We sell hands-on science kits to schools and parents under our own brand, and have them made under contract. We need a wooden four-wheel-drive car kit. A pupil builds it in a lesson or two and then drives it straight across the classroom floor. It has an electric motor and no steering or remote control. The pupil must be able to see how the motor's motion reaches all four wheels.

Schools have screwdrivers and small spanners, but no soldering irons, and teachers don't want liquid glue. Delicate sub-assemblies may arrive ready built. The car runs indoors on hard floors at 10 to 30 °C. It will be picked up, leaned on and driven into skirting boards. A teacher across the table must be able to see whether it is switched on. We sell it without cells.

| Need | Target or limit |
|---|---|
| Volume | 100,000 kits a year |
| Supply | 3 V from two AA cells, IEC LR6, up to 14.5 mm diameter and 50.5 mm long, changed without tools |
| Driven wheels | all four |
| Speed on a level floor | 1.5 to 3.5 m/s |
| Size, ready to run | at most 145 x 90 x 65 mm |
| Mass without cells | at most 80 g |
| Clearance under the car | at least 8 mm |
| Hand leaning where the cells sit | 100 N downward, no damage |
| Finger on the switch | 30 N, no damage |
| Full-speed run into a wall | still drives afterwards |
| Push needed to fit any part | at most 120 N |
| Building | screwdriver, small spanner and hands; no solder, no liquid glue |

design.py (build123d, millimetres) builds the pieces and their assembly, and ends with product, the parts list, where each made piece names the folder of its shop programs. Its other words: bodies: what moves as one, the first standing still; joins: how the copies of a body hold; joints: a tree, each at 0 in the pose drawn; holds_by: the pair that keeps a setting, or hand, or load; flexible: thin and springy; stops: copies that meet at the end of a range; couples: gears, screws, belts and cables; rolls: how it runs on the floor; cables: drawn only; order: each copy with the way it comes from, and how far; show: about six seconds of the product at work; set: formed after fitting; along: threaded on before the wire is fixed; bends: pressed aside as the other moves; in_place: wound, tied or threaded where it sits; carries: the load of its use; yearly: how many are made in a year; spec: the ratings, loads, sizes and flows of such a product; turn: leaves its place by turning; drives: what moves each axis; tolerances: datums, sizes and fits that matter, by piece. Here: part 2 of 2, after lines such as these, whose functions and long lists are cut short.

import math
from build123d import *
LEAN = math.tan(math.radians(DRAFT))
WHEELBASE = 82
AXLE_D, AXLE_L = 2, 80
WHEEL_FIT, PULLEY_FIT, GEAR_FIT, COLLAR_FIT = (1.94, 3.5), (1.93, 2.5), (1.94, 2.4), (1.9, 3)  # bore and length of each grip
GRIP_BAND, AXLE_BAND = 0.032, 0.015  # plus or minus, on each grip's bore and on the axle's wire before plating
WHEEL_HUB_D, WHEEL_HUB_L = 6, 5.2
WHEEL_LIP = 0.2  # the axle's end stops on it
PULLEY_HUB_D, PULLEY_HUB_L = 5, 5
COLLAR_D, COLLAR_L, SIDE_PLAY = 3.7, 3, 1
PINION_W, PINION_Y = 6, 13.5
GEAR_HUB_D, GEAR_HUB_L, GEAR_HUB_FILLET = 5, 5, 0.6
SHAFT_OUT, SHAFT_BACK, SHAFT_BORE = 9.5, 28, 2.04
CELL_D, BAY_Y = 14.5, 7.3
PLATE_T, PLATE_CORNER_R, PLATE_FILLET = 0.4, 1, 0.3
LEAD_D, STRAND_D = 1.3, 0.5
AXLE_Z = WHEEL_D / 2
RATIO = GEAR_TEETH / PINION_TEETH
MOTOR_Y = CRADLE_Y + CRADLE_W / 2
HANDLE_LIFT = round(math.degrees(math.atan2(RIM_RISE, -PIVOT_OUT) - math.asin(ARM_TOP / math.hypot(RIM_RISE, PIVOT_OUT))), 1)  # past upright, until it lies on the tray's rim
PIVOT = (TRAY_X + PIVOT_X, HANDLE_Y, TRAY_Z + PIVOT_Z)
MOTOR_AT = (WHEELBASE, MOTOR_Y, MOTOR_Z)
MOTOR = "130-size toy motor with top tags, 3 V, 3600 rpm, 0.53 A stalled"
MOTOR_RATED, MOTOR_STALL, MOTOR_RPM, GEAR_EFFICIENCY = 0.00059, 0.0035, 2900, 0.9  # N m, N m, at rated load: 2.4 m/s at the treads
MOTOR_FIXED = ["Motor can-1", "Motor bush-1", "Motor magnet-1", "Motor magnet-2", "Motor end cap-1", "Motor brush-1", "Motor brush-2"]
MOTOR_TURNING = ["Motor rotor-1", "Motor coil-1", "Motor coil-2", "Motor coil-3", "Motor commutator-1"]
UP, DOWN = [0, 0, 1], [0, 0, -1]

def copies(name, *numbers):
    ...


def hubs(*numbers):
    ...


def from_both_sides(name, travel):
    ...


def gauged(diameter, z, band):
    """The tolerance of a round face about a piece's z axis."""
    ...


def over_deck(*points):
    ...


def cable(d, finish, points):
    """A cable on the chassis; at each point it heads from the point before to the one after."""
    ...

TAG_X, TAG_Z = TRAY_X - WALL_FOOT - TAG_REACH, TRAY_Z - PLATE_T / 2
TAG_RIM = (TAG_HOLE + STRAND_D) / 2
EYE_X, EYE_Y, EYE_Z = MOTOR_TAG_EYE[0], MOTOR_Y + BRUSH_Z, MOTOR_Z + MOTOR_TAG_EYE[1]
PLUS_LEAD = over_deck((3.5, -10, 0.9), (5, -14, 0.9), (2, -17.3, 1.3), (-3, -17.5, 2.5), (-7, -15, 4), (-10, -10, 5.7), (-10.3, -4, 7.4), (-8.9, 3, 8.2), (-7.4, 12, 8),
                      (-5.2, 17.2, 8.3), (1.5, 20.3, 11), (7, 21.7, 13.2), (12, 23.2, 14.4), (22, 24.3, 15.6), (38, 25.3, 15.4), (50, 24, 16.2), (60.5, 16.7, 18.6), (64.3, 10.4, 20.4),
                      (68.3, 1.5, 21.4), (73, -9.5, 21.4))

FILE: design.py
MINUS_LEAD = over_deck((-2.2, 4, 1.8), (-3.8, 0.3, 2), (-7.6, -0.2, 3.2), (-9.8, 3, 4.6), (-9.3, 7.5, 5.6), (-6.4, 12, 6.3), (-2.5, 16.3, 7), (3, 20, 9.4),
                       (10, 23.5, 11.8), (24, 26.3, 13.2), (39, 26.5, 13.9), (50, 25, 14.8), (61.5, 17.8, 16.6), (67.5, 12.5, 19.4),
                       (72.5, 8.8, 22.2), (78, 4.2, 23.4), (84, -3, 22.7), (87.8, -10.5, 21.2))

product = {
    "name": "Wooden four-wheel-drive car kit",
    "yearly": 100000,
    "pieces": {
        "Deck": {"folder": "deck", "material": "plywood", "finish": "maple"},
        "Axle bracket": {"folder": "axle_bracket", "material": "steel DC01", "finish": "zinc steel"},
        "Axle": {"folder": "axle", "material": "spring steel", "finish": "nickel"},
        "Collar": {"folder": "collar", "material": "LDPE", "finish": "white plastic"},
        "Pulley": {"folder": "pulley", "material": "PP", "finish": "#ff8a10 plastic"},
        "Wheel": {"folder": "wheel", "material": "PP", "finish": "black plastic"},
        "Spur gear": {"folder": "spur_gear", "material": "acetal (POM)", "finish": "white plastic"},
        "Pinion": {"folder": "pinion", "material": "acetal (POM)", "finish": "white plastic"},
        "Motor cradle": {"folder": "motor_cradle", "material": "ABS", "finish": "black plastic"},
        "Motor pad": {"folder": "motor_pad", "material": "foam", "finish": "black foam"},
        "Tray pad": {"folder": "tray_pad", "material": "foam", "finish": "black foam"},
        "Cell tray": {"folder": "cell_tray", "material": "ABS", "finish": "black plastic", "set": True},
        "Bridge plate": {"folder": "bridge_plate", "material": "steel DC01", "finish": "nickel"},
        "Plus plate": {"folder": "plus_plate", "material": "steel DC01", "finish": "nickel"},
        "Minus plate": {"folder": "minus_plate", "material": "steel DC01", "finish": "nickel", "set": True},
        "Switch terminal": {"folder": "switch_terminal", "material": "phosphor bronze", "finish": "nickel", "flexible": True},
        "Cell spring": {"folder": "cell_spring", "material": "spring steel", "finish": "nickel"},
        "Switch handle": {"folder": "switch_handle", "material": "acetal (POM)", "finish": "black plastic", "flexible": True},
        "Switch blade": {"folder": "switch_blade", "material": "brass C260", "finish": "nickel"},
        "Screw": {"bought": "ISO7045 M2x10 with locking patch", "finish": "blackened steel"},
        "Nut": {"bought": "ISO4032 M2", "finish": "blackened steel"},
        "Cradle screw": {"bought": "TAPPING 2.2x9.5", "finish": "blackened steel"},
        "Belt": {"bought": "round drive belt 1.2 mm, endless, 196 long", "material": "rubber", "finish": "black rubber", "grams": 0.27, "flexible": True},  # drawn as fitted, 8.5% longer
        "Motor can": {"bought": MOTOR, "material": "steel", "finish": "zinc steel", "grams": 5.4},
        "Motor bush": {"bought": MOTOR, "material": "sintered bronze", "finish": "bronze", "grams": 0.2},
        "Motor magnet": {"bought": MOTOR, "material": "ferrite", "finish": "dark grey paint", "grams": 2},
        "Motor end cap": {"bought": MOTOR, "material": "PA6", "finish": "#8c1a1e plastic", "grams": 0.9},
        "Motor brush": {"bought": MOTOR, "material": "phosphor bronze", "finish": "brass", "grams": 0.07},
        "Motor rotor": {"bought": MOTOR, "material": "steel", "finish": "steel", "grams": 4.2},
        "Motor coil": {"bought": MOTOR, "material": "copper", "finish": "copper", "grams": 0.6},
        "Motor commutator": {"bought": MOTOR, "material": "copper", "finish": "copper", "grams": 0.2},
    },
    # The hubs drive by their grip alone: the bores are pin-gauged, and the axles are cut from close-drawn wire
    "tolerances": {
        "Axle": gauged(AXLE_D, 0, AXLE_BAND),
        **{name: gauged(bore, end - grip / 2, GRIP_BAND) for name, (bore, grip), end in (
            ("Pinion", GEAR_FIT, MOTOR_Y + SHAFT_OUT - PINION_Y), ("Spur gear", GEAR_FIT, GEAR_HUB_L), ("Wheel", WHEEL_FIT, WHEEL_HUB_L - WHEEL_LIP),
            ("Pulley", PULLEY_FIT, PULLEY_HUB_L / 2), ("Collar", COLLAR_FIT, COLLAR_L))},
    },
    "bodies": {
        "chassis": ["Deck-1"],
        "front axle": ["Axle-1", *hubs(1, 2)],
        "rear axle": ["Axle-2", "Spur gear-1", *hubs(3, 4)],
        "rotor": [*MOTOR_TURNING, "Pinion-1"],
        "handle": ["Switch handle-1", "Switch blade-1"],
    },
    "joins": [
        *[[hub, "Axle-1", "press"] for hub in hubs(1, 2)],
        *[[hub, "Axle-2", "press"] for hub in ["Spur gear-1", *hubs(3, 4)]],
        ["Pinion-1", "Motor rotor-1", "press"],
        # The pads stick by their own adhesive faces and no glue is applied
        ["Motor pad-1", "Deck-1", "glue"], ["Motor can-1", "Motor pad-1", "glue"],
        ["Tray pad-1", "Deck-1", "glue"], ["Cell tray-1", "Tray pad-1", "glue"],
        *[[plate, "Cell tray-1", "press"] for plate in ("Bridge plate-1", "Plus plate-1", "Minus plate-1")],
        ["Cell tray-1", "Switch terminal-1", "stake"],
        # A punch spreads each collar into its spring's first coil; the flared lip is not drawn
        ["Cell spring-1", "Minus plate-1", "crimp"], ["Cell spring-2", "Bridge plate-1", "crimp"],
        ["Switch handle-1", "Switch blade-1", "overmould"],
    ],
    "joints": [
        # Each axle hole gets a drop of oil
        {"name": "rear axle", "type": "hinge", "on": "chassis", "moves": "rear axle", "at": [WHEELBASE, 0, AXLE_Z], "axis": [0, -1, 0]},
        {"name": "front axle", "type": "hinge", "on": "chassis", "moves": "front axle", "at": [0, 0, AXLE_Z], "axis": [0, -1, 0]},
        {"name": "motor shaft", "type": "hinge", "on": "chassis", "moves": "rotor", "at": MOTOR_AT, "axis": [0, -1, 0]},
        # The detent holds it shut against 3 to 4 N on the bar; thrown open, it lies past upright on the rim. Blade and cone are greased.
        {"name": "switch", "type": "hinge", "on": "chassis", "moves": "handle", "at": PIVOT, "axis": [0, 1, 0], "range": [0, HANDLE_LIFT], "holds_by": ["Switch handle-1", "Cell tray-1"]},
    ],
    "stops": [{"joint": "switch", "at": end, "between": ["Switch handle-1", "Cell tray-1"]} for end in (0, HANDLE_LIFT)],
    "bends": [["Switch terminal-1", "Switch blade-1"]],
    "couples": [
        {"follows": "motor shaft", "drive": "rear axle", "ratio": -RATIO, "between": ["Pinion-1", "Spur gear-1"]},
        {"follows": "front axle", "drive": "rear axle", "between": ["Pulley-1", "Pulley-3"], "belt": "Belt-1"},
        {"follows": "front axle", "drive": "rear axle", "between": ["Pulley-2", "Pulley-4"], "belt": "Belt-2"},
    ],
    "drives": [{"joint": "rear axle", "by": ["Motor can-1", "Motor rotor-1"], "rated": MOTOR_RATED * RATIO * GEAR_EFFICIENCY,
                "peak": MOTOR_STALL * RATIO * GEAR_EFFICIENCY, "speed": MOTOR_RPM * 6 / RATIO}],
    "rolls": {"along": [-1, 0, 0], "wheels": [["front axle", "Wheel-1"], ["rear axle", "Wheel-3"]], "driven_by": "rear axle"},
    # One rail: 3 V from two AA cells in series (the user's), 0.1 A on a level floor, 0.53 A stalled; 26 AWG leads.
    # Plus plate > blade > switch terminal > plus lead > motor > minus lead > minus plate; the bridge plate joins the cells.
    # The knife switch is the motor's only driver and its stop; there is no board, sensor, brake or encoder.
    "cables": [
        cable(LEAD_D, "#c41e2a plastic", PLUS_LEAD),
        cable(LEAD_D, "#c41e2a plastic", MINUS_LEAD),
        cable(STRAND_D, "copper", [(TAG_X + TAG_RIM, -BAY_Y, TAG_Z - PLATE_T), *PLUS_LEAD, (WHEELBASE - EYE_X, EYE_Y, EYE_Z)]),
        cable(STRAND_D, "copper", [(TAG_X, BAY_Y - TAG_RIM, TAG_Z + PLATE_T), *MINUS_LEAD, (WHEELBASE + EYE_X, EYE_Y, EYE_Z)]),
    ],
    "order": [
        {"group": "minus contact", "steps": [{"put": ["Minus plate-1"]}, {"put": ["Cell spring-1"], "from": [1, 0, 0], "travel": 5}]},
        {"group": "bridge contact", "steps": [{"put": ["Bridge plate-1"]}, {"put": ["Cell spring-2"], "from": [-1, 0, 0], "travel": 5}]},
        {"group": "knife", "steps": [{"put": ["Switch blade-1"]}, {"put": ["Switch handle-1"], "from": [-1, 0, 0], "travel": 10}]},
        {"group": "holder", "steps": [
            {"put": ["Cell tray-1"]},
            {"put": ["Switch terminal-1"], "from": DOWN, "travel": 15},
            {"put": ["Plus plate-1"], "from": [-LEAN, 0, 1], "travel": 20},
            {"put": ["@minus contact"], "from": [-LEAN, 0, 1], "travel": 25},
            {"put": ["@bridge contact"], "from": [LEAN, 0, 1], "travel": 20},
            {"put": ["@knife"], "turn": {"at": PIVOT, "axis": [0, 1, 0], "angle": 90}, "from": UP, "travel": 12},  # upright, inner trunnion first
            {"put": ["Tray pad-1"], "from": DOWN, "travel": 5}]},
        {"group": "motor", "steps": [{"put": MOTOR_FIXED + MOTOR_TURNING}, {"put": ["Pinion-1"], "from": [0, 1, 0], "travel": 10}]},
        # The motor is pushed between the cradle's ribs, against its lips; the pegs enter the deck before the pad touches it
        {"group": "drive", "steps": [
            {"put": ["Motor cradle-1"]},
            {"put": ["@motor"], "from": DOWN, "travel": 25},
            {"put": ["Motor pad-1"], "from": DOWN, "travel": 5}]},
        *[{"group": f"bracket {n}", "steps": [{"put": copies("Axle bracket", n)}, {"put": copies("Screw", 2 * n - 1, 2 * n), "from": DOWN, "travel": 25}]} for n in (1, 2, 3, 4)],
        # The gear is pressed on at the bench, against a depth stop; the brackets go on with their screws in them
        {"group": "rear axle", "steps": [
            {"put": ["Axle-2"]},
            {"put": ["Spur gear-1"], "from": [0, 1, 0], "travel": 30},
            {"put": ["@bracket 3"], "from": [0, -1, 0], "travel": 25},
            {"put": ["@bracket 4"], "from": [0, 1, 0], "travel": 25}]},
        {"put": ["Deck-1"]},
        {"put": ["@bracket 1", "@bracket 2"], "from": DOWN, "travel": 15},
        {"put": ["@rear axle"], "from": DOWN, "travel": 20},
        {"put": copies("Nut", *range(1, 9)), "from": UP, "travel": 10},
        {"put": ["Axle-1"], "from": [0, -1, 0], "travel": 70},
        *from_both_sides("Collar", 25),  # each up to a shim of half the side play
        *from_both_sides("Pulley", 15),
        {"put": ["Belt-1", "Belt-2"], "in_place": "wound"},  # stretched over the pulleys, and over the wheels when one is changed
        {"put": ["@drive"], "from": UP, "travel": 25},
        {"put": ["Cradle screw-1", "Cradle screw-2"], "from": DOWN, "travel": 25},
        {"put": ["@holder"], "from": UP, "travel": 25},
        *from_both_sides("Wheel", 10),
    ],
    "show": [
        {"move": {"switch": HANDLE_LIFT}, "seconds": 0.8},
        {"move": {"switch": 0}, "seconds": 0.7},
        {"move": {"rear axle": 720}, "seconds": 3.7, "steady": True},
        {"move": {"switch": HANDLE_LIFT}, "seconds": 0.8},
    ],
    "carries": [{"on": ["Cell tray-1"], "newtons": 0.5}],  # two alkaline AA cells
    "spec": {"size": [129, 80, 52], "volts": 3,
             "grams": 70,  # an estimate, without cells
             "loads": [{"joint": "rear axle", "newton_metres": MOTOR_STALL * RATIO},
                       {"joint": "switch", "newtons": 30},  # a finger's full force
                       {"on": "Cell tray-1", "newtons": 100, "way": DOWN}]},  # a hand leaning on the car
}
